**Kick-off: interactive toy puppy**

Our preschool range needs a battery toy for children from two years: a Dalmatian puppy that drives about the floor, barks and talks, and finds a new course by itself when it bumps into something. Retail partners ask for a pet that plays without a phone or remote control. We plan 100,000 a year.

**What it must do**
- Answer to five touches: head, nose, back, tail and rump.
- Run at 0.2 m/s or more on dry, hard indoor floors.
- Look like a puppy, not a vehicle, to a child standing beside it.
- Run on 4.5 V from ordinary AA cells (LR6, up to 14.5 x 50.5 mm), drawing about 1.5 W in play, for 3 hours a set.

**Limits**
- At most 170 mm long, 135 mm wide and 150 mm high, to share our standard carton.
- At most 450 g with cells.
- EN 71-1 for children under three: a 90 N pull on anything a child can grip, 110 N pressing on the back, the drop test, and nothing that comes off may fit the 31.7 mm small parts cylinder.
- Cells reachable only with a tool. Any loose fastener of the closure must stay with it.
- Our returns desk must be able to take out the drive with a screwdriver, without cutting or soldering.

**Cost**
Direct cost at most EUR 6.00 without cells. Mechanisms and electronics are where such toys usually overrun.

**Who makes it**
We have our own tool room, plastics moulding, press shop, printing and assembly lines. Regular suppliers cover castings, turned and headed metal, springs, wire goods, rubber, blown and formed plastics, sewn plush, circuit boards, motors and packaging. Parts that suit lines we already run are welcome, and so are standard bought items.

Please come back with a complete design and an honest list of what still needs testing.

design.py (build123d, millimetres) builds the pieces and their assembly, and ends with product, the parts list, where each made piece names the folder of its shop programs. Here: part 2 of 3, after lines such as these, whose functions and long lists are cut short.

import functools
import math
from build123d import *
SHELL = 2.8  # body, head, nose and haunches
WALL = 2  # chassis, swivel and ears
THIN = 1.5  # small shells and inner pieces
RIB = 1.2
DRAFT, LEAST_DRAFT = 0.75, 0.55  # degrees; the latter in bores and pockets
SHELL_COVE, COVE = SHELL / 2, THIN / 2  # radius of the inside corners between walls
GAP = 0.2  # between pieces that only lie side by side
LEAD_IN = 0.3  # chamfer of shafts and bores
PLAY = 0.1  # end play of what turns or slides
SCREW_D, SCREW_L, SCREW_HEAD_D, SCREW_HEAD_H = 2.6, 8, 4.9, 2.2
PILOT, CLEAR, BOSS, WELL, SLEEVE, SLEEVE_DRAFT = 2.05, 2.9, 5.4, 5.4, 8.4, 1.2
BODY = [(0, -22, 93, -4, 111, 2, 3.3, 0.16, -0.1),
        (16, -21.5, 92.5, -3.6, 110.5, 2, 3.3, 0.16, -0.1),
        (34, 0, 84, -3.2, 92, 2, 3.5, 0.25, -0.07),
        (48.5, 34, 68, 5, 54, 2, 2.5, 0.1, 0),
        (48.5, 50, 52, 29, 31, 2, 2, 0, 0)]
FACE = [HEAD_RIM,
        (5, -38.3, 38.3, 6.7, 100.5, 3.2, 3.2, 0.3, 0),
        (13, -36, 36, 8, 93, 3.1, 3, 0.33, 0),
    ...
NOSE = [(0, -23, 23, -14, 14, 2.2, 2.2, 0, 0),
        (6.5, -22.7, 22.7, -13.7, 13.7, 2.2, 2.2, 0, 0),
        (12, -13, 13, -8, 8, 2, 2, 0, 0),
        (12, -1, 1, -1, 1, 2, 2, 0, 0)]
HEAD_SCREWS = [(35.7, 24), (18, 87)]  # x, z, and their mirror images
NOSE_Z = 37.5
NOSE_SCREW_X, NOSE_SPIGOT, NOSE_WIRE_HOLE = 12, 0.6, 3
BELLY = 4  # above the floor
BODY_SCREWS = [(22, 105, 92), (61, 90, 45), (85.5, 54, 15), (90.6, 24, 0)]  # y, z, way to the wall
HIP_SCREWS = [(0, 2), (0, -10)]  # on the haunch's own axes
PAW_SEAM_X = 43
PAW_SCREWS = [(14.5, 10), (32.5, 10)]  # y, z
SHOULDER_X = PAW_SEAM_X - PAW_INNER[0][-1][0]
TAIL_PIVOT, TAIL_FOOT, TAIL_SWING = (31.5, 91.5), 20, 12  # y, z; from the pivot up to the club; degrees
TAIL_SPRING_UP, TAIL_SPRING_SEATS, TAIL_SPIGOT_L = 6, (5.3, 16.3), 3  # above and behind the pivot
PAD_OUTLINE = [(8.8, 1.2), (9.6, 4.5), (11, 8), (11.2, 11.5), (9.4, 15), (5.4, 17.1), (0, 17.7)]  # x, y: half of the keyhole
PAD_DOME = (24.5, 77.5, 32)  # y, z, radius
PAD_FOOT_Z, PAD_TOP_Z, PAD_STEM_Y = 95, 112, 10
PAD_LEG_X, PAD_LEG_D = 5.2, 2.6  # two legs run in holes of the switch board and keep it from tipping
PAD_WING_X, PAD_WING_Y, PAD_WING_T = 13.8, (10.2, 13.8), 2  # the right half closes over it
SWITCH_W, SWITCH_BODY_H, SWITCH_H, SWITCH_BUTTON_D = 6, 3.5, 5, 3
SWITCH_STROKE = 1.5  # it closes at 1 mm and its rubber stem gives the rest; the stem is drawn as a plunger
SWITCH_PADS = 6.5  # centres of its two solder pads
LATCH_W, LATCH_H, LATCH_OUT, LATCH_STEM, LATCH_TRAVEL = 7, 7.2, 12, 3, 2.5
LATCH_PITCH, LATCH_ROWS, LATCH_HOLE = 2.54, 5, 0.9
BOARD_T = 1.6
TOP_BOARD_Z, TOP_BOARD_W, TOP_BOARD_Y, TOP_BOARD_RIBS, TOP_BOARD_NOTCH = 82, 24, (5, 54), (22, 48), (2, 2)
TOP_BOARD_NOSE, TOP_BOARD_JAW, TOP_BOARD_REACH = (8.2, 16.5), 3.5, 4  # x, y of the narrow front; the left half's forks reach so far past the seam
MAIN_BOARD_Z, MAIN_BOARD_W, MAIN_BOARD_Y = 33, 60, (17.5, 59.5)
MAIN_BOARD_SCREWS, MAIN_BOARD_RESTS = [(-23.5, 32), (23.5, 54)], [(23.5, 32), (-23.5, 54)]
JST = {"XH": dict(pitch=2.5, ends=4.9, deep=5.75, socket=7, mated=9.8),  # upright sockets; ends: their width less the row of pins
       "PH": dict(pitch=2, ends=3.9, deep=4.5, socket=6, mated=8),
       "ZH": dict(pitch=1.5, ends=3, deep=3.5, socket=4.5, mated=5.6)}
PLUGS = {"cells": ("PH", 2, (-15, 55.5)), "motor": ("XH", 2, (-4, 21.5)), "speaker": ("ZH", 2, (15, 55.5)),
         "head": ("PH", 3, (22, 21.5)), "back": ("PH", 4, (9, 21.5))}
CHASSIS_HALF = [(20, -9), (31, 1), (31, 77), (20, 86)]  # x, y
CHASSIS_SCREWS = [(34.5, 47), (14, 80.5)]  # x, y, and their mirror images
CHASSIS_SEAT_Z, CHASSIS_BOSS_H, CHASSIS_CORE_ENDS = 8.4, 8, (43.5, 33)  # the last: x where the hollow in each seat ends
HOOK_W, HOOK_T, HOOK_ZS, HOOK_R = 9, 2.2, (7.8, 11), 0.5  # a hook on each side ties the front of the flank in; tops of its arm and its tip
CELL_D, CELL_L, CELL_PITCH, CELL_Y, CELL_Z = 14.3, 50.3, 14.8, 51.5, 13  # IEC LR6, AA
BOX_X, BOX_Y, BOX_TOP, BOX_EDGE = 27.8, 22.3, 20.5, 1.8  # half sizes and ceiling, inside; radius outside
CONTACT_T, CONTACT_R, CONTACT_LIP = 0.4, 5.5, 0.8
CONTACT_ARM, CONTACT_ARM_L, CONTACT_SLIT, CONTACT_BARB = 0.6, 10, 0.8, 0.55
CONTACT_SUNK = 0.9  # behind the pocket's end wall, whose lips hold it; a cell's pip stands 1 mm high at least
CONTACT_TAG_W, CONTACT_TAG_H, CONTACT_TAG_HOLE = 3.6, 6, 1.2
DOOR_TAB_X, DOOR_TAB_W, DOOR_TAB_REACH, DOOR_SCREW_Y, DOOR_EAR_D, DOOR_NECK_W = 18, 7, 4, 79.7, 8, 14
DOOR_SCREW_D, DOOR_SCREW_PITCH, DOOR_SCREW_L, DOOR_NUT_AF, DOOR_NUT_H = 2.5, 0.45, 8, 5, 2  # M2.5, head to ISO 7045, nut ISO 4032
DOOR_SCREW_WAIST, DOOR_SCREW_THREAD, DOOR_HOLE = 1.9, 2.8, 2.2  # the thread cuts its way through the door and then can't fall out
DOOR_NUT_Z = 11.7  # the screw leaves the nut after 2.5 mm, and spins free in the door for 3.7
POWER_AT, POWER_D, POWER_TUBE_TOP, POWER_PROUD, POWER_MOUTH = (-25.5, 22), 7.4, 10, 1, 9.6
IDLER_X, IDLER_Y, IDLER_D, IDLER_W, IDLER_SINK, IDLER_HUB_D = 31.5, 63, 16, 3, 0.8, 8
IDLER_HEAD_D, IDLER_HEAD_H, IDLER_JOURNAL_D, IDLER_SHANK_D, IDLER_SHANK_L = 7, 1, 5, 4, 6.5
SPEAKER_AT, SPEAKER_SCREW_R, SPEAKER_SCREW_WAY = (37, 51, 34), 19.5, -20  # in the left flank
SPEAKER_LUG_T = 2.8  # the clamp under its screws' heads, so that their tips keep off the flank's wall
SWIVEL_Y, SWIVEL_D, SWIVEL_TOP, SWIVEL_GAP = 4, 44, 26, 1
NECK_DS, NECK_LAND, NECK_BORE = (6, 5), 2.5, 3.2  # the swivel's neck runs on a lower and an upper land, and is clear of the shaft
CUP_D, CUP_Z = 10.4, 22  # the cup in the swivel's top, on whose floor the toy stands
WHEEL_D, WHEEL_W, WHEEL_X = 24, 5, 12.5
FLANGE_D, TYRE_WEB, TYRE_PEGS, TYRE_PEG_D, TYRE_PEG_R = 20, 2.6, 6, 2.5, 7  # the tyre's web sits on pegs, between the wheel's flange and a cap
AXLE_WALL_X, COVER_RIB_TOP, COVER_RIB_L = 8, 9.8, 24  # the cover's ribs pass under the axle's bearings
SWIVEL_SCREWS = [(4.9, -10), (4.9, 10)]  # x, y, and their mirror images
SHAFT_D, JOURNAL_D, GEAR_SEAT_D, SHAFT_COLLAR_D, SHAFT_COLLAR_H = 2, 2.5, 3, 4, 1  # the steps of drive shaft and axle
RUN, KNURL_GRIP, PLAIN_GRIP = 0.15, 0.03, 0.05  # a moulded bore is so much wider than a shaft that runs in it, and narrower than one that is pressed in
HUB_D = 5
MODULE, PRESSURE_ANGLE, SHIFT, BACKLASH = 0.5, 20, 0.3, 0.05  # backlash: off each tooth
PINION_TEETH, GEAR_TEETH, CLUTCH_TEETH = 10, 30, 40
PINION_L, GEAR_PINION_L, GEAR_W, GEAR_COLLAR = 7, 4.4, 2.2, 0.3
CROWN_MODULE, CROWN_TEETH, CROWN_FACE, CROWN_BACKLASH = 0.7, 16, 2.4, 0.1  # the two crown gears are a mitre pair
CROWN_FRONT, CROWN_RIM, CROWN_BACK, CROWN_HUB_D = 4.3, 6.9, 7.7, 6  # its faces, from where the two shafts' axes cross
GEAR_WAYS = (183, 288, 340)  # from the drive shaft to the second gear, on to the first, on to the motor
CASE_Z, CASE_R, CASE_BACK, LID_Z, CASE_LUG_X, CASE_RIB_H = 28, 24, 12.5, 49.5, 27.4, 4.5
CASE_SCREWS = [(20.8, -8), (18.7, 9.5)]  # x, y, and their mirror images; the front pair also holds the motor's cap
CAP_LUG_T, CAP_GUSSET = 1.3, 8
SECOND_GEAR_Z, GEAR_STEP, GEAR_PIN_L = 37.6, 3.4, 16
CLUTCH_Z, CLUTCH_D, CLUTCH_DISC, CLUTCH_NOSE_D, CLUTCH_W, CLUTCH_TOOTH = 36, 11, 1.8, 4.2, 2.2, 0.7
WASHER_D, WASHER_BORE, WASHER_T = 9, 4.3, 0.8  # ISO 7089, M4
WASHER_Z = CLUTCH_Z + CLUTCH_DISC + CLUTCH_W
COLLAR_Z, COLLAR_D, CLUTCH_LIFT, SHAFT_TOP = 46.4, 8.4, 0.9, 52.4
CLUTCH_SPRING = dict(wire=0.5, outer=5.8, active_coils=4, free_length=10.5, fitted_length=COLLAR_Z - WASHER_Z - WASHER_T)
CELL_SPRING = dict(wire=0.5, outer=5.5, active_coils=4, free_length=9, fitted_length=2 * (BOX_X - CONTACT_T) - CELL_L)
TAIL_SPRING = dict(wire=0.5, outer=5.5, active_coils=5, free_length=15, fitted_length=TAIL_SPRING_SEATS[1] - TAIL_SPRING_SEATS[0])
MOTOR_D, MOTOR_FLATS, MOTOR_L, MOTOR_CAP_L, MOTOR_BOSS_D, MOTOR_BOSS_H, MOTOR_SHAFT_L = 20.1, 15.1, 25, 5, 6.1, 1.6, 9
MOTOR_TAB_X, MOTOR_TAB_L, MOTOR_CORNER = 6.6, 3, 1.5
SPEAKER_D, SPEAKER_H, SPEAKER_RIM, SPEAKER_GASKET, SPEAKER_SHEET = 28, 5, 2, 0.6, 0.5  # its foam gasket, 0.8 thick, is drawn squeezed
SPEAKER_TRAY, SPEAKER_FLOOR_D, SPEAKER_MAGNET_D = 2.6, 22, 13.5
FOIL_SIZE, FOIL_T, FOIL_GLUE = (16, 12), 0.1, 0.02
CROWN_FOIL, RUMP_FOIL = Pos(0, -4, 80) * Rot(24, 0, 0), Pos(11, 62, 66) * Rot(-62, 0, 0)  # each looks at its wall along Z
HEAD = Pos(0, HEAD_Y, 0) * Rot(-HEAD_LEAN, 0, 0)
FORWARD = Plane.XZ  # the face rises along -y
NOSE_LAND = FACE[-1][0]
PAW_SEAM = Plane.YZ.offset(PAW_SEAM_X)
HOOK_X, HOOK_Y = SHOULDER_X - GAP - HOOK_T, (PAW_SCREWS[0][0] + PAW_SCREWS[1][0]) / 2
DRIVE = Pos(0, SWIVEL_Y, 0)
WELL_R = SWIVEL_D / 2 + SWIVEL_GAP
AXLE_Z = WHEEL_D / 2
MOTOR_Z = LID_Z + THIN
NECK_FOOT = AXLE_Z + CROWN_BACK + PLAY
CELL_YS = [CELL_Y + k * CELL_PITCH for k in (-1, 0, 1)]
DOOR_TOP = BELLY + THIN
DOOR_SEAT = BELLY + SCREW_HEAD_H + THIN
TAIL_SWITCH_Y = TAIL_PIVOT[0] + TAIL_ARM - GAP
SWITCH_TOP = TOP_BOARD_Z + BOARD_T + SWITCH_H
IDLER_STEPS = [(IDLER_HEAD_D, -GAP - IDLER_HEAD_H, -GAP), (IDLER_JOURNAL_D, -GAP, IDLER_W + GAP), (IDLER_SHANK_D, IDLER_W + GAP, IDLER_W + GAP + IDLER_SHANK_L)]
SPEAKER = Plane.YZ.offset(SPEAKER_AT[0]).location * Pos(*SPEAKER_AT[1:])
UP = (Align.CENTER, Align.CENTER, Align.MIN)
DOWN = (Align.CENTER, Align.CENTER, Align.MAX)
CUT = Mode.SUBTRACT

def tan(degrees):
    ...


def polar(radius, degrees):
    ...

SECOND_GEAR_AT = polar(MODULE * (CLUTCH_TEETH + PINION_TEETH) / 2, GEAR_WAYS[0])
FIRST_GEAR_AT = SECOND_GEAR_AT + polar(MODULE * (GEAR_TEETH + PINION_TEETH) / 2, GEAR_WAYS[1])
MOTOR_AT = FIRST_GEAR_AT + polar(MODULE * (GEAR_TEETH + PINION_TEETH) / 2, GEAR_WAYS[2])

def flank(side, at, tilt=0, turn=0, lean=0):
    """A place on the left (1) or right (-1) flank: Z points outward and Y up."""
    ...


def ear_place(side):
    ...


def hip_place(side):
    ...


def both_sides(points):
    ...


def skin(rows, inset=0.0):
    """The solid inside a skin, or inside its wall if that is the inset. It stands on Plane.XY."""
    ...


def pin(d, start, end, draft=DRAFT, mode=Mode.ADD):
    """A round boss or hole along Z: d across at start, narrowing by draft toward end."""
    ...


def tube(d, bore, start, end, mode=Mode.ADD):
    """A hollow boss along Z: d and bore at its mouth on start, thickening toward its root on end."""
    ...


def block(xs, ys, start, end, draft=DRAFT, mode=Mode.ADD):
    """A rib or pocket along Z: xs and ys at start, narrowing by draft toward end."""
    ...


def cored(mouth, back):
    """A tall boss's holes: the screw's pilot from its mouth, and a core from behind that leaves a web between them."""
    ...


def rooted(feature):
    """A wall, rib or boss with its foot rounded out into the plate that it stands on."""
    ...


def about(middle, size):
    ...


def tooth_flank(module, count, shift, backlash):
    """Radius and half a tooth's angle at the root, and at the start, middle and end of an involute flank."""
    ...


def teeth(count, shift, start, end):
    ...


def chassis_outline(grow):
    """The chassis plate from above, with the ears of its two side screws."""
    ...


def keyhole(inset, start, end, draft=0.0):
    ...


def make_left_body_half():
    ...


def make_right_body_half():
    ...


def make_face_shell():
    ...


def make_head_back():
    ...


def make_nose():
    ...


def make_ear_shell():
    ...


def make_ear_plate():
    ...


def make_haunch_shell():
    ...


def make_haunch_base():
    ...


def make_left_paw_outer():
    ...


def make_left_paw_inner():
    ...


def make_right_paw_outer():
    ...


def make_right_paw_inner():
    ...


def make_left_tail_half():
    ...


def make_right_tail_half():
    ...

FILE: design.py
def make_back_pad():
    y, z, radius = PAD_DOME
    dome, toe = Pos(0, y, z) * Rot(0, 90, 0), TOP_BOARD_Z - 1
    with BuildPart() as inside, Locations((0, PAD_STEM_Y)):  # a web ties the legs to the skirt; its tab presses the switch
        block(about(0, 2 * PAD_LEG_X), about(0, THIN), SWITCH_TOP + WALL, PAD_TOP_Z, -LEAST_DRAFT)
        block(about(0, SWITCH_BUTTON_D), about(0, THIN), SWITCH_TOP + PLAY, SWITCH_TOP + WALL, 0)
        block(about(0, 2 * PAD_OUTLINE[2][0] - THIN), about(0, RIB), PAD_FOOT_Z, PAD_TOP_Z, -LEAST_DRAFT)
        with Locations(*both_sides([(PAD_LEG_X, 0)])):
            pin(PAD_LEG_D, toe, PAD_TOP_Z, -LEAST_DRAFT)
            pin(PAD_LEG_D, toe, toe - 1, 30)
    with BuildPart() as pad:
        add(keyhole(GAP, PAD_FOOT_Z, PAD_TOP_Z, SLEEVE_DRAFT))
        block((-PAD_WING_X, 0), PAD_WING_Y, PAD_FOOT_Z, PAD_FOOT_Z + PAD_WING_T, 0)
        with BuildPart(mode=CUT):
            add(keyhole(GAP + THIN, PAD_FOOT_Z, PAD_TOP_Z, SLEEVE_DRAFT))
            with Locations(dome):
                Sphere(radius - WALL, mode=Mode.INTERSECT)
        add(inside.part)
        with Locations(dome):
            Sphere(radius, mode=Mode.INTERSECT)
    return pad.part


# ======== Chassis, where it stands

def contact_slots():
    """Side, first and last cell of each contact plate."""
    return [(-1, 0, 0), (-1, 1, 2), (1, 0, 1), (1, 2, 2)]


def door_windows():
    """Where the door's hooks pass through the plate and the front of the cell box."""
    front = CELL_Y - BOX_Y
    with BuildPart() as windows:
        for x in (-DOOR_TAB_X, DOOR_TAB_X):
            block(about(x, DOOR_TAB_W + 0.3), (front - THIN - 0.9, front + 1.5), BELLY + 2 * WALL + 1, BELLY, -3)
    return windows.part


def flank_hook():
    """The left hook. It takes a pull on the paw off the free front of the flank, which so stays on the head."""
    arm, tip = HOOK_ZS
    with BuildPart() as hook:
        block((BOX_X - WALL, HOOK_X + HOOK_T), about(HOOK_Y, HOOK_W), BELLY, tip, LEAST_DRAFT)
        block((0, HOOK_X), about(HOOK_Y, 2 * HOOK_W), arm, tip, -LEAST_DRAFT, CUT)
        fillet(hook.edges().filter_by(Axis.Y).group_by(Axis.Z)[1].sort_by(Axis.X)[-1], HOOK_R)
        chamfer(hook.faces().sort_by(Axis.Z)[-1].edges(), HOOK_R)
        block((CHASSIS_HALF[1][0] + GAP, HOOK_X + HOOK_T - THIN), about(HOOK_Y, WALL), BELLY, BELLY + WALL, DRAFT, CUT)  # cored from below
    return hook.part


def make_chassis():
    top, roof = BELLY + WALL, BOX_TOP + THIN
    with BuildPart() as well, Locations(DRIVE):  # round the swivel
        pin(2 * (WELL_R + WALL) - PLAY, top, CASE_Z, SLEEVE_DRAFT)
    with BuildPart() as box:  # round the cells
        block(about(0, 2 * (BOX_X + WALL)), about(CELL_Y, 2 * (BOX_Y + THIN)), roof, top, -DRAFT)
        fillet(box.edges().filter_by_position(Axis.Z, top + 1, roof + 1), BOX_EDGE)
    with BuildPart() as pocket:  # for the cells, with a rib between each two
        block(about(0, 2 * (BOX_X - CONTACT_T - CONTACT_SUNK)), about(CELL_Y, 2 * BOX_Y), BOX_TOP, DOOR_TOP, -LEAST_DRAFT)
        for y in about(CELL_Y, CELL_PITCH):
            block(about(0, 2 * BOX_X), about(y, RIB + 0.2), BOX_TOP, BOX_TOP - 3.5, DRAFT, CUT)
        fillet(pocket.edges().group_by(Axis.Z)[-1].filter_by(Axis.X), COVE)
    with BuildPart() as chassis:
        extrude(Pos(0, 0, BELLY) * chassis_outline(0), WALL, dir=(0, 0, 1))
        add(rooted(box.part))
        add(rooted(well.part))
        extrude(Pos(0, 0, BELLY) * chassis_outline(0), CASE_Z, dir=(0, 0, 1), mode=Mode.INTERSECT)  # the coves run out at the plate's edge
        add([flank_hook(), flank_hook().mirror(Plane.YZ)])
        with Locations(DRIVE):  # the bosses of the gearbox
            with Locations(*both_sides([(CASE_LUG_X, 0)])):
                pin(BOSS, CASE_Z, top, -DRAFT)
            block(about(0, 2 * CASE_LUG_X), about(0, 2 * THIN), CASE_Z, top, -DRAFT)
            with Locations(*both_sides([(CASE_LUG_X, 0)])):
                cored(CASE_Z, BELLY)
        with Locations(*MAIN_BOARD_SCREWS):
            pin(BOSS, MAIN_BOARD_Z, roof - COVE, -DRAFT)
            pin(PILOT, MAIN_BOARD_Z, MAIN_BOARD_Z - SCREW_L - 1, LEAST_DRAFT, CUT)
        with Locations(*MAIN_BOARD_RESTS):
            pin(3, MAIN_BOARD_Z, roof, -DRAFT)
        with Locations(POWER_AT):
            pin(POWER_D + 2.3, POWER_TUBE_TOP, top, -DRAFT)
            block((-POWER_D / 2 - THIN, 2), (-POWER_D / 2 - THIN, POWER_D), top, POWER_TUBE_TOP - 1)  # web to the cell box and the right hook
            pin(POWER_D + LEAD_IN, POWER_TUBE_TOP, BELLY, -LEAST_DRAFT, CUT)
            pin(POWER_MOUTH, BELLY, BELLY + 1, 45, CUT)  # room for a fingertip
        for side in (-1, 1):  # room for the heads of the idlers' pins
            block((side * (IDLER_X - IDLER_HEAD_H - 2 * GAP), side * IDLER_X), about(IDLER_Y, IDLER_HEAD_D), BELLY, top + COVE, 0, CUT)
        (side_x, side_y), (rear_x, rear_y) = CHASSIS_SCREWS
        for side in (-1, 1):  # webs from the screws' seats to the cell box
            block((side * BOX_X, side * (side_x - 3)), about(side_y, 5), top, CHASSIS_SEAT_Z, 0)
            block(about(side * rear_x, 5), (CELL_Y + BOX_Y, rear_y - 3), top, CHASSIS_SEAT_Z, 0)
        with Locations(*both_sides(CHASSIS_SCREWS)):
            pin(SLEEVE, top, CHASSIS_SEAT_Z, 2)
            pin(WELL, BELLY, CHASSIS_SEAT_Z - WALL, 0, CUT)
            pin(CLEAR, BELLY, CHASSIS_SEAT_Z, 0, CUT)
        with Locations((0, DOOR_SCREW_Y)):  # the door's ear lies under the nest of its nut
            pin(DOOR_EAR_D + 2 * THIN, top, DOOR_SEAT + THIN)
            block(about(0, DOOR_NECK_W + 2 * THIN), (-5, 0), top, DOOR_TOP + THIN, 0)
            pin(DOOR_EAR_D, DOOR_SEAT + THIN, DOOR_NUT_Z + DOOR_NUT_H)
            block(about(0, DOOR_NUT_AF), (-5, -DOOR_NUT_AF / 2), DOOR_SEAT, DOOR_NUT_Z + DOOR_NUT_H)  # web to the cell box
        with BuildPart(mode=CUT):
            with Locations(DRIVE):
                pin(2 * WELL_R, CASE_Z, BELLY, -DRAFT)
            add(pocket.part)
            block(about(0, 2 * BOX_X + 0.4), about(CELL_Y, 2 * BOX_Y + 0.4), BELLY, DOOR_TOP, 0)
            for side, first, last in contact_slots():
                y0, y1 = CELL_YS[first] - CONTACT_R, CELL_YS[last] + CONTACT_R
                block((side * BOX_X, side * (BOX_X - CONTACT_T)), (y0, y1), BOX_TOP, BELLY, -LEAST_DRAFT)
                block((side * (BOX_X - GAP), side * (BOX_X - 2)), (y0 + CONTACT_LIP, y1 - CONTACT_LIP), BOX_TOP, BELLY, -LEAST_DRAFT)
                for ys in [(y0, y0 + THIN), (y1 - THIN, y1)] + [about(CELL_YS[first], CONTACT_TAG_W + 2 * GAP)] * (first == last):
                    block((side * BOX_X, side * (BOX_X - 1)), ys, BOX_TOP, roof, 0)
            add(door_windows())
            with Locations((0, DOOR_SCREW_Y)):
                pin(DOOR_EAR_D + 2 * GAP, BELLY, DOOR_SEAT, 1)
                block(about(0, DOOR_EAR_D + 2 * GAP), (-DOOR_EAR_D, 0), BELLY, DOOR_TOP, 0)
                block(about(0, DOOR_NECK_W + 2 * GAP), (-DOOR_EAR_D, GAP - 2), BELLY, DOOR_TOP, 0)
                pin(DOOR_SCREW_D + 0.3, BELLY, DOOR_NUT_Z, 0)
            with BuildSketch(Plane.XY.offset(DOOR_NUT_Z)):
                with Locations((0, DOOR_SCREW_Y)):
                    RegularPolygon(DOOR_NUT_AF / 2 - 0.02, 6, major_radius=False)
            extrude(amount=DOOR_NUT_H)
    return chassis.part


def make_battery_door():
    front, hook = CELL_Y - BOX_Y, BELLY + WALL
    with BuildPart() as door:
        block(about(0, 2 * BOX_X), about(CELL_Y, 2 * BOX_Y), BELLY, DOOR_TOP, 0)
        block(about(0, DOOR_EAR_D), (CELL_Y, DOOR_SCREW_Y), BELLY, DOOR_TOP, 0)
        block(about(0, DOOR_NECK_W), (CELL_Y, DOOR_SCREW_Y - 2), BELLY, DOOR_TOP, 0)
        for x in (-DOOR_TAB_X, DOOR_TAB_X):  # tabs that hook over the chassis plate
            block(about(x, DOOR_TAB_W), (front - RIB, front + 1), BELLY, hook + WALL, 0)
            block(about(x, DOOR_TAB_W), (front - DOOR_TAB_REACH, front), hook, hook + WALL, 0)
        with Locations((0, DOOR_SCREW_Y)):
            pin(DOOR_EAR_D, BELLY, DOOR_SEAT)
            pin(WELL, BELLY, DOOR_SEAT - THIN, 0, CUT)
            pin(DOOR_HOLE, BELLY, DOOR_SEAT, 0, CUT)
    return door.part


def make_power_button():
    face, rim = BELLY - POWER_PROUD, POWER_TUBE_TOP + RIB
    with BuildPart() as button:
        pin(POWER_D, POWER_TUBE_TOP, face, LEAST_DRAFT)
        fillet(button.edges().sort_by(Axis.Z)[0], 0.6)
        pin(POWER_D + 2, POWER_TUBE_TOP, rim, 0)
        pin(POWER_D - 2, rim, face + THIN, LEAST_DRAFT, CUT)
        pin(LATCH_STEM + 0.2, face + THIN, MAIN_BOARD_Z - LATCH_OUT - GAP, LEAST_DRAFT)
    return button.part


def contact(cells):
    """A contact plate in the flat: X along the row of cells, Y up, from its middle. A sprung arm on each edge hooks over the cell box's roof."""
    low, high = DOOR_TOP + PLAY - CELL_Z, BOX_TOP - CELL_Z
    edge, catch = (cells - 1) * CELL_PITCH / 2 + CONTACT_R - PLAY, high + THIN + GAP
    arm, slit, root, tip = edge - CONTACT_ARM, edge - CONTACT_ARM - CONTACT_SLIT, catch - CONTACT_ARM_L, catch + 2
    half = [(edge, low, 0.5), (edge, catch, 0.1), (edge + CONTACT_BARB, catch, 0.1), (edge, tip, 0.2), (arm, tip, 0.2), (arm, root, 0.3), (slit, root, 0.3), (slit, high, 0.5)]
    if cells == 1:  # the solder tag
        half += [(CONTACT_TAG_W / 2, high, 0.3), (CONTACT_TAG_W / 2, high + CONTACT_TAG_H, 1)]
    return half + [(-x, y, radius) for x, y, radius in half[::-1]]


CONTACT_HOLE_AT = (0, BOX_TOP - CELL_Z + CONTACT_TAG_H - CONTACT_TAG_W / 2)


def contact_plate(cells):
    with BuildPart() as plate:
        with BuildSketch() as blank:
            Polygon(*[corner[:2] for corner in contact(cells)], align=None)
            for x, y, radius in contact(cells):
                fillet(blank.vertices().sort_by_distance((x, y))[0], radius)
            if cells == 1:
                with Locations(CONTACT_HOLE_AT):
                    Circle(CONTACT_TAG_HOLE / 2, mode=CUT)
        extrude(amount=CONTACT_T)
    return plate.part


def make_bridge_contact():
    return contact_plate(2)


def make_end_contact():
    return contact_plate(1)


def coil(spring):
    # a coil spring is drawn as its envelope, at its fitted length
    with BuildPart() as wound:
        Cylinder(spring["outer"] / 2, spring["fitted_length"], align=UP)
        Cylinder(spring["outer"] / 2 - spring["wire"], spring["fitted_length"], align=UP, mode=CUT)
    return wound.part


def make_cell_spring():
    return coil(CELL_SPRING)


def make_clutch_spring():
    return coil(CLUTCH_SPRING)


def make_tail_spring():
    return coil(TAIL_SPRING)


def make_idler_wheel():
    with BuildPart() as wheel:
        pin(IDLER_D, 0, IDLER_W, 0)
        fillet(wheel.edges().filter_by(GeomType.CIRCLE), 0.8)
        for start, end in ((0, IDLER_SINK), (IDLER_W - IDLER_SINK, IDLER_W)):
            with BuildPart(mode=CUT):
                pin(IDLER_D - 3.4, start, end, 0)
                pin(IDLER_HUB_D, start, end, 0, CUT)
        pin(IDLER_JOURNAL_D + GAP, 0, IDLER_W, 0, CUT)
    return wheel.part


def make_idler_pin():
    """It is pressed in up to its shoulder, which leaves the wheel its play."""
    return stepped(IDLER_STEPS)


def make_speaker_clamp():
    """Z points into the flank; the speaker's gasket lies on Z = 0."""
    seat = -SPEAKER_GASKET - SPEAKER_SHEET
    with BuildPart() as clamp:
        with BuildSketch(Plane.XY.offset(seat)):
            SlotCenterToCenter(2 * SPEAKER_SCREW_R, BOSS + 1)
        extrude(amount=-WALL)
        pin(SPEAKER_D + 2 * (GAP + RIB), seat - WALL, 1)
        pin(SPEAKER_D + 2 * GAP, seat, 1, 0, CUT)
        pin(SPEAKER_D - 3.4, seat, seat - WALL, 0, CUT)
        with PolarLocations(SPEAKER_SCREW_R, 2):
            pin(BOSS + GAP, seat - WALL, seat - SPEAKER_LUG_T)
            pin(CLEAR, seat, seat - SPEAKER_LUG_T, 0, CUT)
    return clamp.part


# ======== Drive unit, about the swivel's axis

SWIVEL_FLOOR = BELLY + THIN
SWIVEL_SEAT = BELLY + SCREW_HEAD_H + 0.1 + THIN
GEAR_L = GEAR_PINION_L + GEAR_W + GEAR_COLLAR
GEAR_PINS = [(SECOND_GEAR_AT, SECOND_GEAR_Z), (FIRST_GEAR_AT, SECOND_GEAR_Z + GEAR_STEP)]
GEAR_PIN_Z = MOTOR_Z - RIB - GEAR_PIN_L
NECK_TOP, JOURNAL_TOP = CLUTCH_Z - 0.4, NECK_FOOT + 3
WHEEL_HUB_L = WHEEL_W + 0.6
AXLE_END, AXLE_SHOULDER = WHEEL_X + WHEEL_HUB_L / 2, WHEEL_X - WHEEL_HUB_L / 2
# Each step of a shaft: diameter, from, to. A hub is pressed up to the step before its own, and passes no other knurl.
CROWN_STEPS = [(SHAFT_COLLAR_D, CROWN_FRONT - SHAFT_COLLAR_H, CROWN_FRONT), (GEAR_SEAT_D, CROWN_FRONT, CROWN_BACK)]
AXLE_STEPS = [(SHAFT_D, -AXLE_END, -AXLE_SHOULDER), (JOURNAL_D, -AXLE_SHOULDER, CROWN_FRONT - SHAFT_COLLAR_H), *CROWN_STEPS,
              (JOURNAL_D, CROWN_BACK, AXLE_SHOULDER), (SHAFT_D, AXLE_SHOULDER, AXLE_END)]
SHAFT_STEPS = [*CROWN_STEPS, (JOURNAL_D, CROWN_BACK, CLUTCH_Z - AXLE_Z), (SHAFT_D, CLUTCH_Z - AXLE_Z, SHAFT_TOP - AXLE_Z)]


def neck_form(grow, top):
    """The swivel's neck from the cup's floor up, or its bore in the gearbox."""
    lower, upper = (d / 2 + grow for d in NECK_DS)
    lean = tan(LEAST_DRAFT)
    corners = [(0, CUP_Z), (lower, CUP_Z), (lower - lean * NECK_LAND, CUP_Z + NECK_LAND + 2 * grow),
               (upper + lean * 2 * NECK_LAND, CLUTCH_Z - 2 * NECK_LAND + 10 * grow), (upper, top), (0, top)]
    return Solid.revolve(Face(Wire.make_polygon([(r, 0, z) for r, z in corners])), 360, Axis.Z)


def make_swivel_carrier():
    ceiling = SWIVEL_TOP - THIN
    with BuildPart() as carrier:
        pin(SWIVEL_D, SWIVEL_FLOOR, SWIVEL_TOP)
        fillet(carrier.edges().sort_by(Axis.Z)[-1], 2)
        with BuildPart(mode=CUT) as room:
            pin(SWIVEL_D - 2 * WALL, SWIVEL_FLOOR, ceiling)
            fillet(room.edges().sort_by(Axis.Z)[-1], 0.5)
        pin(CUP_D + 2 * THIN, ceiling, CUP_Z - THIN)
        pin(CUP_D, SWIVEL_TOP, CUP_Z, mode=CUT)
        add(neck_form(0, NECK_TOP))
        chamfer(carrier.edges().sort_by(Axis.Z)[-1], LEAD_IN)
        pin(CROWN_HUB_D, NECK_FOOT, CUP_Z, 0)
        pin(JOURNAL_D + RUN, NECK_FOOT, JOURNAL_TOP, 0, CUT)
        pin(NECK_BORE, NECK_TOP, JOURNAL_TOP, LEAST_DRAFT, CUT)
        for side in (-1, 1):  # the axle's bearings
            block((side * AXLE_WALL_X, side * (AXLE_WALL_X + THIN)), about(0, 10), COVER_RIB_TOP + GAP, ceiling, -LEAST_DRAFT)
        with BuildSketch(Plane.YZ):
            with Locations((0, AXLE_Z / 2)):
                SlotCenterToCenter(AXLE_Z, JOURNAL_D + RUN, rotation=90)
        extrude(amount=WHEEL_X, both=True, mode=CUT)
        with Locations(*both_sides(SWIVEL_SCREWS)):
            pin(BOSS, SWIVEL_SEAT, ceiling, -DRAFT)
            cored(SWIVEL_SEAT, SWIVEL_TOP)
    return carrier.part

def make_swivel_cover():
    with BuildPart() as cover:
        pin(SWIVEL_D, SWIVEL_FLOOR, BELLY, 0)
        fillet(cover.edges().sort_by(Axis.Z)[0], 0.6)
        for side in (-1, 1):
            block(about(side * WHEEL_X, WHEEL_W + 0.8), about(0, 21.6), BELLY, SWIVEL_FLOOR, 0, CUT)
            block((side * (AXLE_WALL_X - 0.1), side * (AXLE_WALL_X + THIN)), about(0, COVER_RIB_L), SWIVEL_FLOOR, COVER_RIB_TOP)  # carries a pull on the tyre to the screws
            block((side * AXLE_WALL_X, side * (AXLE_WALL_X + THIN - 0.1)), about(0, JOURNAL_D), SWIVEL_FLOOR, AXLE_Z - (JOURNAL_D + RUN) / 2)
        with Locations(*both_sides(SWIVEL_SCREWS)):
            pin(SLEEVE, SWIVEL_FLOOR, SWIVEL_SEAT, 0)
            pin(WELL, BELLY, SWIVEL_SEAT - THIN, 0, CUT)
            pin(CLEAR, BELLY, SWIVEL_SEAT, 0, CUT)
    return cover.part


def peg_holes():
    """The holes of what is pressed onto a drive wheel's hub and slides over its pegs."""
    pin(HUB_D - PLAIN_GRIP, -WHEEL_W, WHEEL_W, 0, CUT)
    with PolarLocations(TYRE_PEG_R, TYRE_PEGS):
        pin(TYRE_PEG_D + PLAY, -WHEEL_W, WHEEL_W, 0, CUT)


def make_drive_wheel():
    with BuildPart() as wheel:
        pin(FLANGE_D, TYRE_WEB / 2, WHEEL_W / 2, 0)
        pin(HUB_D, *about(0, WHEEL_HUB_L), 0)
        with PolarLocations(TYRE_PEG_R, TYRE_PEGS):
            pin(TYRE_PEG_D, TYRE_WEB / 2, -WHEEL_W / 2, LEAST_DRAFT)
        pin(SHAFT_D - KNURL_GRIP, -WHEEL_W, WHEEL_W, 0, CUT)
    return wheel.part


def make_tyre():
    with BuildPart() as tyre:
        pin(WHEEL_D, -WHEEL_W / 2, WHEEL_W / 2, 0)
        fillet(tyre.edges().filter_by(GeomType.CIRCLE), 0.8)
        for side in (-1, 1):  # room for the wheel's flange and the cap
            pin(FLANGE_D + PLAY, side * TYRE_WEB / 2, side * WHEEL_W, 0, CUT)
        peg_holes()
    return tyre.part


def make_wheel_cap():
    """It keeps the tyre's web on the drive wheel's pegs."""
    with BuildPart() as cap:
        pin(FLANGE_D, -WHEEL_W / 2, -TYRE_WEB / 2, 0)
        peg_holes()
    return cap.part


def stepped(steps):
    """A steel shaft or pin along Z, with both ends chamfered."""
    with BuildPart() as shaft:
        for d, start, end in steps:
            pin(d, start, end, 0)
        rims = shaft.edges().filter_by(GeomType.CIRCLE).sort_by(Axis.Z)
        chamfer([rims[0], rims[-1]], LEAD_IN)
    return shaft.part


def make_axle():
    return stepped(AXLE_STEPS)


def make_drive_shaft():
    return stepped(SHAFT_STEPS)


def make_crown_gear():
    """A mitre gear whose cones meet at the origin; a tooth points along X."""
    pitch, slant = CROWN_MODULE * CROWN_TEETH / 2, math.sqrt(0.5)
    cone, small = pitch / slant, 1 - CROWN_FACE * slant / pitch
    flank = tooth_flank(CROWN_MODULE, CROWN_TEETH / slant, 0, CROWN_BACKLASH)

    def on_back_cone(radius, degrees=0):
        at = polar(radius, degrees)
        return Vector(at.X * slant, at.Y, 2 * pitch - at.X * slant)

    def space(size):
        """The room between two teeth, at that share of the cone's length."""
        left, right = ([on_back_cone(r, way * (180 * slant / CROWN_TEETH - half)) * size for r, half in flank] for way in (-1, 1))
        left_out, right_out = (2 * side[3] - side[2] for side in (left, right))
        return Wire([Edge.make_three_point_arc(*left[1:]), *Wire.make_polygon([left[3], left_out, right_out, right[3]], close=False).edges(),
                     Edge.make_three_point_arc(*right[:0:-1]), *Wire.make_polygon([right[1], right[0], left[0], left[1]], close=False).edges()])

    tip, root = on_back_cone(cone + CROWN_MODULE), on_back_cone(flank[0][0])
    with BuildPart() as crown:
        with BuildSketch(Plane.XZ):
            Polygon((0, CROWN_FRONT), (root.X * small - 0.2, CROWN_FRONT), (tip.X * small, tip.Z * small), (tip.X, tip.Z), (tip.X, CROWN_RIM), (0, CROWN_RIM), align=None)
        revolve(axis=Axis.Z)
        with PolarLocations(0, CROWN_TEETH, 180 / CROWN_TEETH):
            add(Solid.make_loft([space(0.6), space(1.4)], ruled=True), mode=CUT)
        pin(CROWN_HUB_D, CROWN_RIM, CROWN_BACK, 0)
        pin(GEAR_SEAT_D - KNURL_GRIP, 0, CROWN_BACK, 0, CUT)
        chamfer(crown.edges().filter_by(GeomType.CIRCLE).group_by(SortBy.RADIUS)[0].sort_by(Axis.Z)[0], LEAD_IN)
    return crown.part


def make_pinion():
    with BuildPart() as pinion:
        teeth(PINION_TEETH, SHIFT, 0, PINION_L)
        Hole((SHAFT_D - KNURL_GRIP) / 2)
        chamfer(pinion.edges().filter_by(GeomType.CIRCLE).filter_by(lambda edge: edge.is_closed).sort_by(Axis.Z)[-1], LEAD_IN)
    return pinion.part


def make_compound_gear():
    with BuildPart() as gear:
        teeth(PINION_TEETH, SHIFT, 0, GEAR_PINION_L)
        teeth(GEAR_TEETH, -SHIFT, GEAR_PINION_L, GEAR_PINION_L + GEAR_W)
        pin(HUB_D, GEAR_PINION_L + GEAR_W, GEAR_L, 0)
        Hole((SHAFT_D + RUN) / 2)
    return gear.part


def ratchet(inner, outer):
    """Six V ridges on Z = 0, with flanks of 45 degrees."""
    with BuildPart() as ridges:
        with BuildSketch(Plane.YZ.offset(inner)):
            Polygon((-CLUTCH_TOOTH - 0.1, 0), (CLUTCH_TOOTH + 0.1, 0), (0.1, CLUTCH_TOOTH), (-0.1, CLUTCH_TOOTH), align=None)
        one = extrude(amount=outer - inner, mode=Mode.PRIVATE)
        with PolarLocations(0, 6):
            add(one)
    return ridges.part


def make_clutch_hub():
    with BuildPart() as hub:
        pin(CLUTCH_D, 0, CLUTCH_DISC, 0)
        pin(CLUTCH_NOSE_D, CLUTCH_DISC, COLLAR_Z - CLUTCH_Z, LEAST_DRAFT)  # the collar is pressed down to its end
        chamfer(hub.edges().sort_by(Axis.Z)[-1], LEAD_IN)
        with Locations((0, 0, CLUTCH_DISC)):
            add(ratchet(3.4, CLUTCH_D / 2 - 0.3))
        Hole((SHAFT_D - KNURL_GRIP) / 2)
    return hub.part


def make_clutch_gear():
    with BuildPart() as gear:
        teeth(CLUTCH_TEETH, -SHIFT, 0, CLUTCH_W)
        add(ratchet(3.2, CLUTCH_D / 2), mode=CUT)
        Hole(CLUTCH_NOSE_D / 2 + PLAY)
    return gear.part


def make_spring_collar():
    with BuildPart() as collar:
        pin(COLLAR_D, 0, THIN, 0)
        tube(COLLAR_D - 0.2, CLUTCH_SPRING["outer"] + 0.5, CLUTCH_LIFT - CLUTCH_SPRING["fitted_length"], 0)  # guides the spring and stops the gear's lift
        pin(CLUTCH_NOSE_D, 0, LID_Z - COLLAR_Z - 2 * PLAY, 0)
        Hole((SHAFT_D - PLAIN_GRIP) / 2)
        chamfer(collar.edges().filter_by(GeomType.CIRCLE).group_by(SortBy.RADIUS)[0], LEAD_IN)
    return collar.part


def case_outline(inset):
    """The gearbox from above. It lies within the chassis, so that the two go straight up into the body."""
    with BuildSketch(mode=Mode.PRIVATE) as plan:
        Circle(CASE_R - inset)
        with Locations((0, CASE_BACK - inset)):
            Rectangle(2 * CASE_R, CASE_R, align=(Align.CENTER, Align.MIN), mode=CUT)
        fillet(plan.vertices().filter_by_position(Axis.Y, 1, CASE_R), 3 - inset)
    return plan.sketch


def make_gearbox_case():
    floor, bearing = CASE_Z + THIN, NECK_DS[0] + 2 * THIN
    with BuildPart() as drum:
        extrude(Pos(0, 0, LID_Z) * case_outline(0), LID_Z - floor, dir=(0, 0, -1), taper=-DRAFT)
        with Locations(*both_sides(CASE_SCREWS)):
            pin(BOSS, LID_Z, floor, -DRAFT)
    with BuildPart() as ribs:  # they carry the wheels' load from the swivel's greased bearing out to the wall
        block(about(0, 2 * CASE_R - RIB), about(0, RIB), floor + CASE_RIB_H, floor, -DRAFT)
        block(about(0, RIB), (RIB / 2 - CASE_R, CASE_BACK - RIB / 2), floor + CASE_RIB_H, floor, -DRAFT)
        pin(bearing - 0.6, CLUTCH_Z - PLAY, floor, -DRAFT)
    with BuildPart() as bosses:
        with Locations(*both_sides(CASE_SCREWS)):
            pin(BOSS, LID_Z, floor, -DRAFT)
        for at, z in GEAR_PINS:
            with Locations(at):
                pin(SHAFT_D + 2 * RIB, z - PLAY, floor, -DRAFT)
    with BuildPart() as room:
        extrude(Pos(0, 0, LID_Z) * case_outline(RIB), LID_Z - floor, dir=(0, 0, -1), taper=DRAFT)
        fillet(room.edges().group_by(Axis.Z)[0], COVE)
        add(rooted(ribs.part), mode=CUT)
        add([rooted(boss) for boss in bosses.solids()], mode=CUT)
    with BuildPart() as case:
        with BuildSketch(Plane.XY.offset(CASE_Z)) as plate:
            Circle(WELL_R + WALL - 0.3)
            SlotCenterToCenter(2 * CASE_LUG_X, BOSS + 0.4)
            with Locations(*both_sides(CASE_SCREWS)):
                Circle(BOSS / 2 + 0.4)
        extrude(amount=THIN)
        add(rooted(drum.part))
        extrude(plate.sketch, LID_Z, mode=Mode.INTERSECT)  # the cove runs out at the plate's edge
        add(room.part, mode=CUT)
        pin(2 * (WELL_R - PLAY), CASE_Z, CASE_Z - RIB, 0)  # spigot in the well
        pin(2 * (WELL_R - PLAY - RIB), CASE_Z, CASE_Z - RIB, 0, CUT)
        with Locations(*both_sides(CASE_SCREWS)):
            cored(LID_Z, CASE_Z - RIB)
        pin(bearing, CASE_Z, CUP_Z)
        add(neck_form(PLAY, CLUTCH_Z), mode=CUT)
        for at, z in GEAR_PINS:
            with Locations(at):
                pin(SHAFT_D - KNURL_GRIP, GEAR_PIN_Z, z, 0, CUT)
                pin(SHAFT_D, CASE_Z, GEAR_PIN_Z - THIN, LEAST_DRAFT, CUT)
        with Locations(*both_sides([(CASE_LUG_X, 0)])):
            pin(CLEAR, CASE_Z, floor, 0, CUT)
    return case.part


def make_gearbox_lid():
    with BuildPart() as lid:
        with BuildSketch(Plane.XY.offset(LID_Z)):
            add(case_outline(0))
            with Locations(*both_sides(CASE_SCREWS)):
                Circle(BOSS / 2 + 0.4)
        extrude(amount=THIN)
        with BuildSketch(Plane.XY.offset(LID_Z)):  # tongues that locate it in the case
            add(case_outline(RIB + PLAY))
            add(case_outline(2 * RIB + PLAY), mode=CUT)
            with Locations(*both_sides(CASE_SCREWS)):
                Circle(BOSS, mode=CUT)
        extrude(amount=-THIN)
        pin(HUB_D, MOTOR_Z, SHAFT_TOP, 0)
        pin(SHAFT_D + RUN, LID_Z, SHAFT_TOP, 0, CUT)
        for at, z in GEAR_PINS:
            with Locations(at):
                pin(SHAFT_D + 1.7, z + GEAR_L + 3 * PLAY, LID_Z, -LEAST_DRAFT)
                pin(SHAFT_D + PLAY, z, GEAR_PIN_Z + GEAR_PIN_L + PLAY, 0, CUT)
        with Locations(MOTOR_AT):
            pin(MOTOR_BOSS_D + PLAY, LID_Z, MOTOR_Z, 0, CUT)
        with Locations(*both_sides(CASE_SCREWS)):
            pin(CLEAR, LID_Z, MOTOR_Z, 0, CUT)
    return lid.part


def motor_outline(grow):
    with BuildSketch(mode=Mode.PRIVATE) as can:
        Circle(MOTOR_D / 2 + grow)
        Rectangle(2 * MOTOR_D, MOTOR_FLATS + 2 * grow, mode=Mode.INTERSECT)
        fillet(can.vertices().filter_by(lambda corner: abs(corner.Y) > 1), MOTOR_CORNER + grow)
    return can.sketch


def make_motor_cap():
    """A hood over the motor, about its axis; it stands on the lid."""
    lugs = [Vector(at) - MOTOR_AT for at in both_sides(CASE_SCREWS[:1])]
    with BuildPart() as hood:
        loft([motor_outline(THIN + 0.4).face(), (Pos(0, 0, MOTOR_L + THIN) * motor_outline(THIN)).face()], ruled=True)
        fillet(hood.edges().group_by(Axis.Z)[-1], COVE + THIN)
    with BuildPart() as room:
        loft([motor_outline(0.35).face(), (Pos(0, 0, MOTOR_L) * motor_outline(0.02)).face()], ruled=True)
        fillet(room.edges().group_by(Axis.Z)[-1], COVE)
    with BuildPart() as cap:
        with BuildSketch():
            for lug in lugs:
                SlotCenterPoint(lug / 2, lug, BOSS + 0.8)
        extrude(amount=CAP_LUG_T)
        for lug in lugs:  # a gusset on each lug
            with Locations(Rot(0, 0, math.degrees(math.atan2(lug.Y, lug.X)))):
                rims = [Wire.make_polygon([(0, -half, z), (end, -half, z), (end, half, z), (0, half, z)])
                        for end, half, z in ((lug.length - WELL / 2, RIB / 2 + 0.1, CAP_LUG_T), (MOTOR_D / 2 + 1, RIB / 2, CAP_GUSSET))]
                add(Solid.make_loft(rims, ruled=True))
        add(hood.part)
        add(room.part, mode=CUT)
        with BuildSketch(Plane.XY.offset(MOTOR_L)):  # for the rear bearing and the terminals
            SlotOverall(2 * MOTOR_TAB_X + 4, MOTOR_BOSS_D + 2)
        extrude(amount=THIN, mode=CUT)
        with Locations(*lugs):
            pin(CLEAR, 0, THIN, 0, CUT)
    return cap.part


# ======== Boards

def make_main_board():
    with BuildPart() as board:
        with BuildSketch():
            with Locations((0, sum(MAIN_BOARD_Y) / 2)):
                RectangleRounded(MAIN_BOARD_W, MAIN_BOARD_Y[1] - MAIN_BOARD_Y[0], 1)
            with Locations(*MAIN_BOARD_SCREWS):
                Circle(CLEAR / 2, mode=CUT)
            with Locations(POWER_AT), GridLocations(LATCH_PITCH, LATCH_ROWS, 3, 2):
                Circle(LATCH_HOLE / 2, mode=CUT)
        extrude(amount=BOARD_T)
    return board.part


def top_board_outline():
    """Corners of the switch board; the ribs of the body halves stand in its notches."""
    edge, (deep, wide) = TOP_BOARD_W / 2, TOP_BOARD_NOTCH
    right = [(TOP_BOARD_NOSE[0], TOP_BOARD_Y[0]), TOP_BOARD_NOSE, (edge, TOP_BOARD_NOSE[1])]
    for y in TOP_BOARD_RIBS:
        right += [(edge, y - wide / 2), (edge - deep, y - wide / 2), (edge - deep, y + wide / 2), (edge, y + wide / 2)]
    right.append((edge, TOP_BOARD_Y[1]))
    return right + [(-x, y) for x, y in right[::-1]]


def make_switch_board():
    with BuildPart() as board:
        with BuildSketch() as plan:
            Polygon(*top_board_outline(), align=None)
            fillet(plan.vertices(), 0.5)
            with Locations(*both_sides([(PAD_LEG_X, PAD_STEM_Y)])):
                Circle(CLEAR / 2, mode=CUT)
        extrude(amount=BOARD_T)
    return board.part


# ======== Bought parts

def pan_head_screw(d, length, head_d, head_h, point):
    with BuildPart() as screw:
        pin(head_d, 0, head_h, 0)
        fillet(screw.edges().sort_by(Axis.Z)[-1], 1)
        pin(d, 0, point - length, 0)
        with Locations((0, 0, -length)):
            Cone(max(d / 2 - point, 0.25), d / 2, point, align=UP)
        with Locations((0, 0, head_h)), PolarLocations(0, 2, angular_range=180):
            Box(d, 0.6, 1.2, align=DOWN, mode=CUT)
    return screw.part


def make_screw():
    return pan_head_screw(SCREW_D, SCREW_L, SCREW_HEAD_D, SCREW_HEAD_H, 0.8 * SCREW_D)


def make_door_screw():
    with BuildPart() as screw:
        add(pan_head_screw(DOOR_SCREW_D, DOOR_SCREW_L, 2 * DOOR_SCREW_D, 2.1, 0.3))
        with BuildPart(mode=CUT):
            pin(2 * DOOR_SCREW_D, 0, DOOR_SCREW_THREAD - DOOR_SCREW_L, 0)
            Hole(DOOR_SCREW_WAIST / 2)
    return screw.part


def make_door_nut():
    with BuildPart() as nut:
        with BuildSketch():
            RegularPolygon(DOOR_NUT_AF / 2, 6, major_radius=False)
            Circle(DOOR_SCREW_D / 2, mode=CUT)
        extrude(amount=DOOR_NUT_H)
    return nut.part


def make_clutch_washer():
    with BuildPart() as washer:
        pin(WASHER_D, 0, WASHER_T, 0)
        Hole(WASHER_BORE / 2)
    return washer.part


def make_gear_pin():
    return stepped([(SHAFT_D, 0, GEAR_PIN_L)])


def make_cell():
    with BuildPart() as cell:
        pin(CELL_D, 0, CELL_L - 1.2, 0)
        chamfer(cell.edges().filter_by(GeomType.CIRCLE), 0.4)
        pin(5.1, 0, CELL_L, 0)
    return cell.part


def make_motor():
    with BuildPart() as motor:
        extrude(motor_outline(0), MOTOR_L - MOTOR_CAP_L, dir=(0, 0, -1))
        fillet(motor.faces().sort_by(Axis.Z)[-1].edges(), 0.9)
        extrude(motor_outline(-0.5), MOTOR_L, dir=(0, 0, -1))
        chamfer(motor.faces().sort_by(Axis.Z)[0].edges(), LEAD_IN)
        pin(MOTOR_BOSS_D, -MOTOR_L - MOTOR_TAB_L / 2, MOTOR_BOSS_H, 0)
        pin(SHAFT_D + 0.04, -2.6, MOTOR_BOSS_H, 0, CUT)
        with Locations(*both_sides([(MOTOR_TAB_X, 0, -MOTOR_L)])):
            Box(0.4, 2, MOTOR_TAB_L, align=DOWN)
    return motor.part


def make_motor_shaft():
    with BuildPart() as shaft:
        pin(SHAFT_D, -2.5, MOTOR_SHAFT_L, 0)
        chamfer(shaft.edges().sort_by(Axis.Z)[-1], 0.2)
    return shaft.part


def make_motor_capacitor():
    """A ceramic disc, bent over flat, whose leads lie on the ends of the motor's terminals."""
    with BuildPart() as capacitor:
        with Locations((0, 0, 0.25)):
            Cylinder(0.25, 2 * MOTOR_TAB_X + 1, rotation=(0, 90, 0))
        with Locations((0, 1.5, 0.25)):
            Cylinder(2.2, 2.2)
    return capacitor.part


def make_speaker():
    inner, floor, rim = SPEAKER_D / 2 - SPEAKER_RIM - 0.8, SPEAKER_FLOOR_D / 2, -SPEAKER_GASKET - SPEAKER_SHEET
    with BuildPart() as speaker:
        with BuildSketch(Plane.XZ):
            Polygon((0, -1), (5, -2), (inner, -SPEAKER_GASKET), (SPEAKER_D / 2 - SPEAKER_RIM, -SPEAKER_GASKET), (SPEAKER_D / 2 - SPEAKER_RIM, 0), (SPEAKER_D / 2, 0),
                    (SPEAKER_D / 2, rim), (inner + SPEAKER_SHEET, rim), (floor + 0.4, -SPEAKER_TRAY - SPEAKER_SHEET), (0, -SPEAKER_TRAY - SPEAKER_SHEET), align=None)
        revolve(axis=Axis.Z)
        pin(SPEAKER_MAGNET_D, -SPEAKER_TRAY, -SPEAKER_H, 0)
        with Locations((0, (SPEAKER_FLOOR_D + SPEAKER_MAGNET_D) / 4, -SPEAKER_TRAY - SPEAKER_SHEET)):
            Box(5, 3.6, 0.6, align=DOWN)  # terminals
    return speaker.part


def make_switch():
    with BuildPart() as switch:
        Box(SWITCH_W, SWITCH_W, SWITCH_BODY_H, align=UP)
        Box(SWITCH_PADS + 0.5, 1.4, 0.3, align=UP)
        pin(SWITCH_BUTTON_D + 0.2, SWITCH_BODY_H - 1 - SWITCH_STROKE, SWITCH_BODY_H, 0, CUT)
    return switch.part


def make_switch_button():
    with BuildPart() as button:
        pin(SWITCH_BUTTON_D, SWITCH_BODY_H - 1, SWITCH_H, 0)
        chamfer(button.edges().sort_by(Axis.Z)[-1], 0.2)
    return button.part


def make_power_switch():
    with BuildPart() as switch:
        Box(LATCH_W, LATCH_W, LATCH_H, align=UP)
        chamfer(switch.faces().sort_by(Axis.Z)[-1].edges(), 0.3)
        with Locations((0, 0, LATCH_H)):
            Box(LATCH_STEM + 0.2, LATCH_STEM + 0.2, 3, mode=CUT)
        with Locations((0, 0, LATCH_H - 0.7)):  # room for the stem's foot, which the lip above holds in
            Box(LATCH_STEM + 1.2, LATCH_STEM + 1.2, LATCH_TRAVEL + 1.2, align=DOWN, mode=CUT)
        with GridLocations(LATCH_PITCH, LATCH_ROWS, 3, 2):
            Box(0.6, 0.3, 3.5, align=DOWN)
    return switch.part


def make_power_switch_stem():
    foot = LATCH_H - 1.75
    with BuildPart() as stem:
        with Locations((0, 0, foot)):
            Box(LATCH_STEM + 1, LATCH_STEM + 1, 1, align=UP)
            Box(LATCH_STEM, LATCH_STEM, LATCH_OUT - foot, align=UP)
        chamfer(stem.faces().sort_by(Axis.Z)[-1].edges(), 0.3)
    return stem.part


def connector(name):
    """The upright JST socket of that lead, with the keyed plug in it."""
    series, ways, _ = PLUGS[name]
    size = JST[series]
    wide = (ways - 1) * size["pitch"] + size["ends"]
    with BuildPart() as pair:
        Box(wide, size["deep"], size["socket"], align=UP)
        Box(wide - 1.1, size["deep"] - 1, size["mated"], align=UP)
        with Locations((0, -size["deep"] / 2, size["socket"])):
            Box(RIB, 1, size["socket"] / 2, align=DOWN, mode=CUT)  # the key's slot
    return pair.part


def make_two_way_plug():
    return connector("cells")


def make_motor_plug():
    return connector("motor")


def make_speaker_plug():
    return connector("speaker")


def make_three_way_plug():
    return connector("head")


def make_four_way_plug():
    return connector("back")


def on_wall(room, place):
    """Where a line along place's Z meets the curved wall of that room."""
    wall = room.faces().sort_by(SortBy.AREA)[-1]
    return wall.find_intersection_points(Axis(place))[-1][0]


def foil_on(room, place):
    """A piece of foil stuck on the wall that place looks at."""
    way, shares = Plane(place).z_dir, (-0.5, -0.3, -0.1, 0.1, 0.3, 0.5)
    grid = [[on_wall(room, place * Pos(u * FOIL_SIZE[0], v * FOIL_SIZE[1])) - way * FOIL_GLUE for u in shares] for v in shares]
    with BuildPart() as foil:
        add(Solid.extrude(Face.make_surface_from_array_of_points(grid, tol=0.001), -way * FOIL_T))
    return foil.part


def make_crown_foil():
    return foil_on(FORWARD * skin(FACE, SHELL), CROWN_FOIL)


def make_rump_foil():
    return foil_on(Plane.YZ * skin(BODY, SHELL), RUMP_FOIL)


def make_nose_foil():
    return foil_on(skin(NOSE, SHELL), Location())


def meshing(phase, driver, follower, way):
    """The turn of a gear that lies that way from one turned by phase."""
    return way + 180 + (way - phase) * driver / follower + 180 / follower


if __name__ == "__main__":
    OVER = Rot(180, 0, 0)
    ALONG_X = Plane.YZ.location
    TAIL = ALONG_X * Pos(*TAIL_PIVOT)
    AXLE = DRIVE * Pos(0, 0, AXLE_Z)
    MOTOR = DRIVE * Pos(MOTOR_AT) * Pos(0, 0, MOTOR_Z)
    second_turn = meshing(0, CLUTCH_TEETH, PINION_TEETH, GEAR_WAYS[0])
    first_turn = meshing(second_turn, GEAR_TEETH, PINION_TEETH, GEAR_WAYS[1])
    motor_turn = meshing(first_turn, GEAR_TEETH, PINION_TEETH, GEAR_WAYS[2])
    SIDES = (1, -1)  # the first copy is on the dog's left
    SWITCHES = [Pos(0, PAD_STEM_Y, TOP_BOARD_Z + BOARD_T) * Rot(0, 0, 90), Pos(0, TAIL_SWITCH_Y, TOP_BOARD_Z + BOARD_T)]
    POWER_SWITCH = Pos(*POWER_AT, MAIN_BOARD_Z) * OVER
    TAIL_SEATS = [(TAIL * Pos(y, TAIL_SPRING_UP)).position for y in TAIL_SPRING_SEATS]
    CONTACT_X = BOX_X - CONTACT_T
    SOCKETS = {name: Pos(*at, MAIN_BOARD_Z + BOARD_T) for name, (_, _, at) in PLUGS.items()}

    def contact_place(side, first, last):
        return Plane.YZ.offset(CONTACT_X if side > 0 else -BOX_X).location * Pos((CELL_YS[first] + CELL_YS[last]) / 2, CELL_Z)

    def cell_place(k):
        """From the spring's foot toward the cell's plus."""
        side = 1 if k == 1 else -1
        return flank(side, (-CONTACT_X, CELL_YS[k], CELL_Z))

    screw, ear_shell, ear_plate, crown_gear = make_screw(), make_ear_shell(), make_ear_plate(), make_crown_gear()
    haunch_shell, haunch_base, idler_wheel, idler_pin = make_haunch_shell(), make_haunch_base(), make_idler_wheel(), make_idler_pin()
    drive_wheel, tyre, wheel_cap, compound_gear, gear_pin = make_drive_wheel(), make_tyre(), make_wheel_cap(), make_compound_gear(), make_gear_pin()
    bridge_contact, end_contact, cell_spring, cell = make_bridge_contact(), make_end_contact(), make_cell_spring(), make_cell()
    switch, switch_button = make_switch(), make_switch_button()

    assembly = Compound(children=[
        Location() * make_left_body_half(),  # Left body half-1
        Location() * make_right_body_half(),  # Right body half-1
        *[flank(-1, (WALL, y, z)) * screw for y, z, _ in BODY_SCREWS],  # Body screw
        HEAD * make_face_shell(),  # Face-1
        HEAD * make_head_back(),  # Head back-1
        *[HEAD * FORWARD.location * Pos(x, z, -WALL) * OVER * screw for x, z in both_sides(HEAD_SCREWS)],  # Head screw
        HEAD * FORWARD.location * Pos(0, NOSE_Z, NOSE_LAND) * make_nose(),  # Nose-1
        *[HEAD * FORWARD.location * Pos(side * NOSE_SCREW_X, NOSE_Z, NOSE_LAND - SHELL) * OVER * screw for side in SIDES],  # Nose screw
        HEAD * FORWARD.location * Pos(0, NOSE_Z, NOSE_LAND) * make_nose_foil(),  # Nose foil-1
        HEAD * make_crown_foil(),  # Crown foil-1
        Location() * make_rump_foil(),  # Rump foil-1
        *[ear_place(side) * ear_shell for side in SIDES],  # Ear shell
        *[ear_place(side) * ear_plate for side in SIDES],  # Ear plate
        *[hip_place(side) * haunch_shell for side in SIDES],  # Haunch shell
        *[hip_place(side) * haunch_base for side in SIDES],  # Haunch base
        *[hip_place(side) * Pos(*at, -SHELL) * OVER * screw for side in SIDES for at in HIP_SCREWS],  # Haunch screw
        PAW_SEAM.location * make_left_paw_outer(),  # Left paw outer-1
        PAW_SEAM.location * make_left_paw_inner(),  # Left paw inner-1
        Plane.YZ.offset(-PAW_SEAM_X).location * make_right_paw_outer(),  # Right paw outer-1
        Plane.YZ.offset(-PAW_SEAM_X).location * make_right_paw_inner(),  # Right paw inner-1
        *[flank(side, (SHOULDER_X - SHELL, y, z)) * OVER * screw for side in SIDES for y, z in PAW_SCREWS],  # Paw screw
        TAIL * make_left_tail_half(),  # Left tail half-1
        TAIL * make_right_tail_half(),  # Right tail half-1
        Pos(TAIL_SEATS[0]) * Rot(-90, 0, 0) * make_tail_spring(),  # Tail spring-1
        Location() * make_back_pad(),  # Back pad-1
        Pos(0, 0, TOP_BOARD_Z) * make_switch_board(),  # Switch board-1
        *[place * switch for place in SWITCHES],  # Switch
        *[place * switch_button for place in SWITCHES],  # Switch button
        SPEAKER * make_speaker(),  # Speaker-1
        SPEAKER * Rot(0, 0, SPEAKER_SCREW_WAY) * make_speaker_clamp(),  # Speaker clamp-1
        *[SPEAKER * Pos(polar(side * SPEAKER_SCREW_R, SPEAKER_SCREW_WAY)) * Pos(0, 0, -SPEAKER_GASKET - SPEAKER_SHEET - SPEAKER_LUG_T) * OVER * screw for side in SIDES],  # Speaker screw
        *[flank(side, (IDLER_X, IDLER_Y, IDLER_D / 2)) * idler_wheel for side in SIDES],  # Idler wheel
        *[flank(side, (IDLER_X, IDLER_Y, IDLER_D / 2)) * idler_pin for side in SIDES],  # Idler pin
        Location() * make_chassis(),  # Chassis-1
        *[Pos(x, y, CHASSIS_SEAT_Z - WALL) * OVER * screw for x, y in both_sides(CHASSIS_SCREWS)],  # Chassis screw
        Location() * make_battery_door(),  # Battery door-1
        Pos(0, DOOR_SCREW_Y, DOOR_SEAT - THIN) * OVER * make_door_screw(),  # Door screw-1
        Pos(0, DOOR_SCREW_Y, DOOR_NUT_Z) * make_door_nut(),  # Door nut-1
        *[contact_place(side, first, last) * bridge_contact for side, first, last in contact_slots() if first != last],  # Bridge contact
        *[contact_place(side, first, last) * end_contact for side, first, last in contact_slots() if first == last],  # End contact
        *[cell_place(k) * cell_spring for k in range(3)],  # Cell spring
        *[cell_place(k) * Pos(0, 0, CELL_SPRING["fitted_length"]) * cell for k in range(3)],  # Cell
        Pos(*POWER_AT) * make_power_button(),  # Power button-1
        Pos(0, 0, MAIN_BOARD_Z) * make_main_board(),  # Main board-1
        POWER_SWITCH * make_power_switch(),  # Power switch-1
        POWER_SWITCH * make_power_switch_stem(),  # Power switch stem-1
        *[Pos(*at, MAIN_BOARD_Z + BOARD_T) * screw for at in MAIN_BOARD_SCREWS],  # Board screw
        SOCKETS["cells"] * make_two_way_plug(),  # Two-way plug-1
        SOCKETS["motor"] * make_motor_plug(),  # Motor plug-1
        SOCKETS["speaker"] * make_speaker_plug(),  # Speaker plug-1
        SOCKETS["head"] * make_three_way_plug(),  # Three-way plug-1
        SOCKETS["back"] * make_four_way_plug(),  # Four-way plug-1
        DRIVE * make_gearbox_case(),  # Gearbox case-1
        DRIVE * make_gearbox_lid(),  # Gearbox lid-1
        *[DRIVE * Pos(side * CASE_LUG_X, 0, CASE_Z + THIN) * screw for side in SIDES],  # Case screw
        *[DRIVE * Pos(x, y, MOTOR_Z + CAP_LUG_T * (y < 0)) * screw for x, y in both_sides(CASE_SCREWS)],  # Lid screw
        MOTOR * make_motor_cap(),  # Motor cap-1
        MOTOR * OVER * make_motor(),  # Motor-1
        MOTOR * OVER * make_motor_shaft(),  # Motor shaft-1
        MOTOR * Pos(0, 0, MOTOR_L + MOTOR_TAB_L) * make_motor_capacitor(),  # Motor capacitor-1
        MOTOR * Pos(0, 0, -MOTOR_SHAFT_L) * Rot(0, 0, motor_turn) * make_pinion(),  # Pinion-1

        DRIVE * Pos(FIRST_GEAR_AT) * Pos(0, 0, SECOND_GEAR_Z + GEAR_STEP) * Rot(0, 0, first_turn) * compound_gear,  # Compound gear-1
        DRIVE * Pos(SECOND_GEAR_AT) * Pos(0, 0, SECOND_GEAR_Z) * Rot(0, 0, second_turn) * compound_gear,  # Compound gear-2
        *[DRIVE * Pos(at) * Pos(0, 0, GEAR_PIN_Z) * gear_pin for at in (FIRST_GEAR_AT, SECOND_GEAR_AT)],  # Gear pin
        AXLE * make_drive_shaft(),  # Drive shaft-1
        DRIVE * Pos(0, 0, CLUTCH_Z) * make_clutch_hub(),  # Clutch hub-1
        DRIVE * Pos(0, 0, CLUTCH_Z + CLUTCH_DISC) * make_clutch_gear(),  # Clutch gear-1
        DRIVE * Pos(0, 0, WASHER_Z) * make_clutch_washer(),  # Clutch washer-1
        DRIVE * Pos(0, 0, WASHER_Z + WASHER_T) * make_clutch_spring(),  # Clutch spring-1
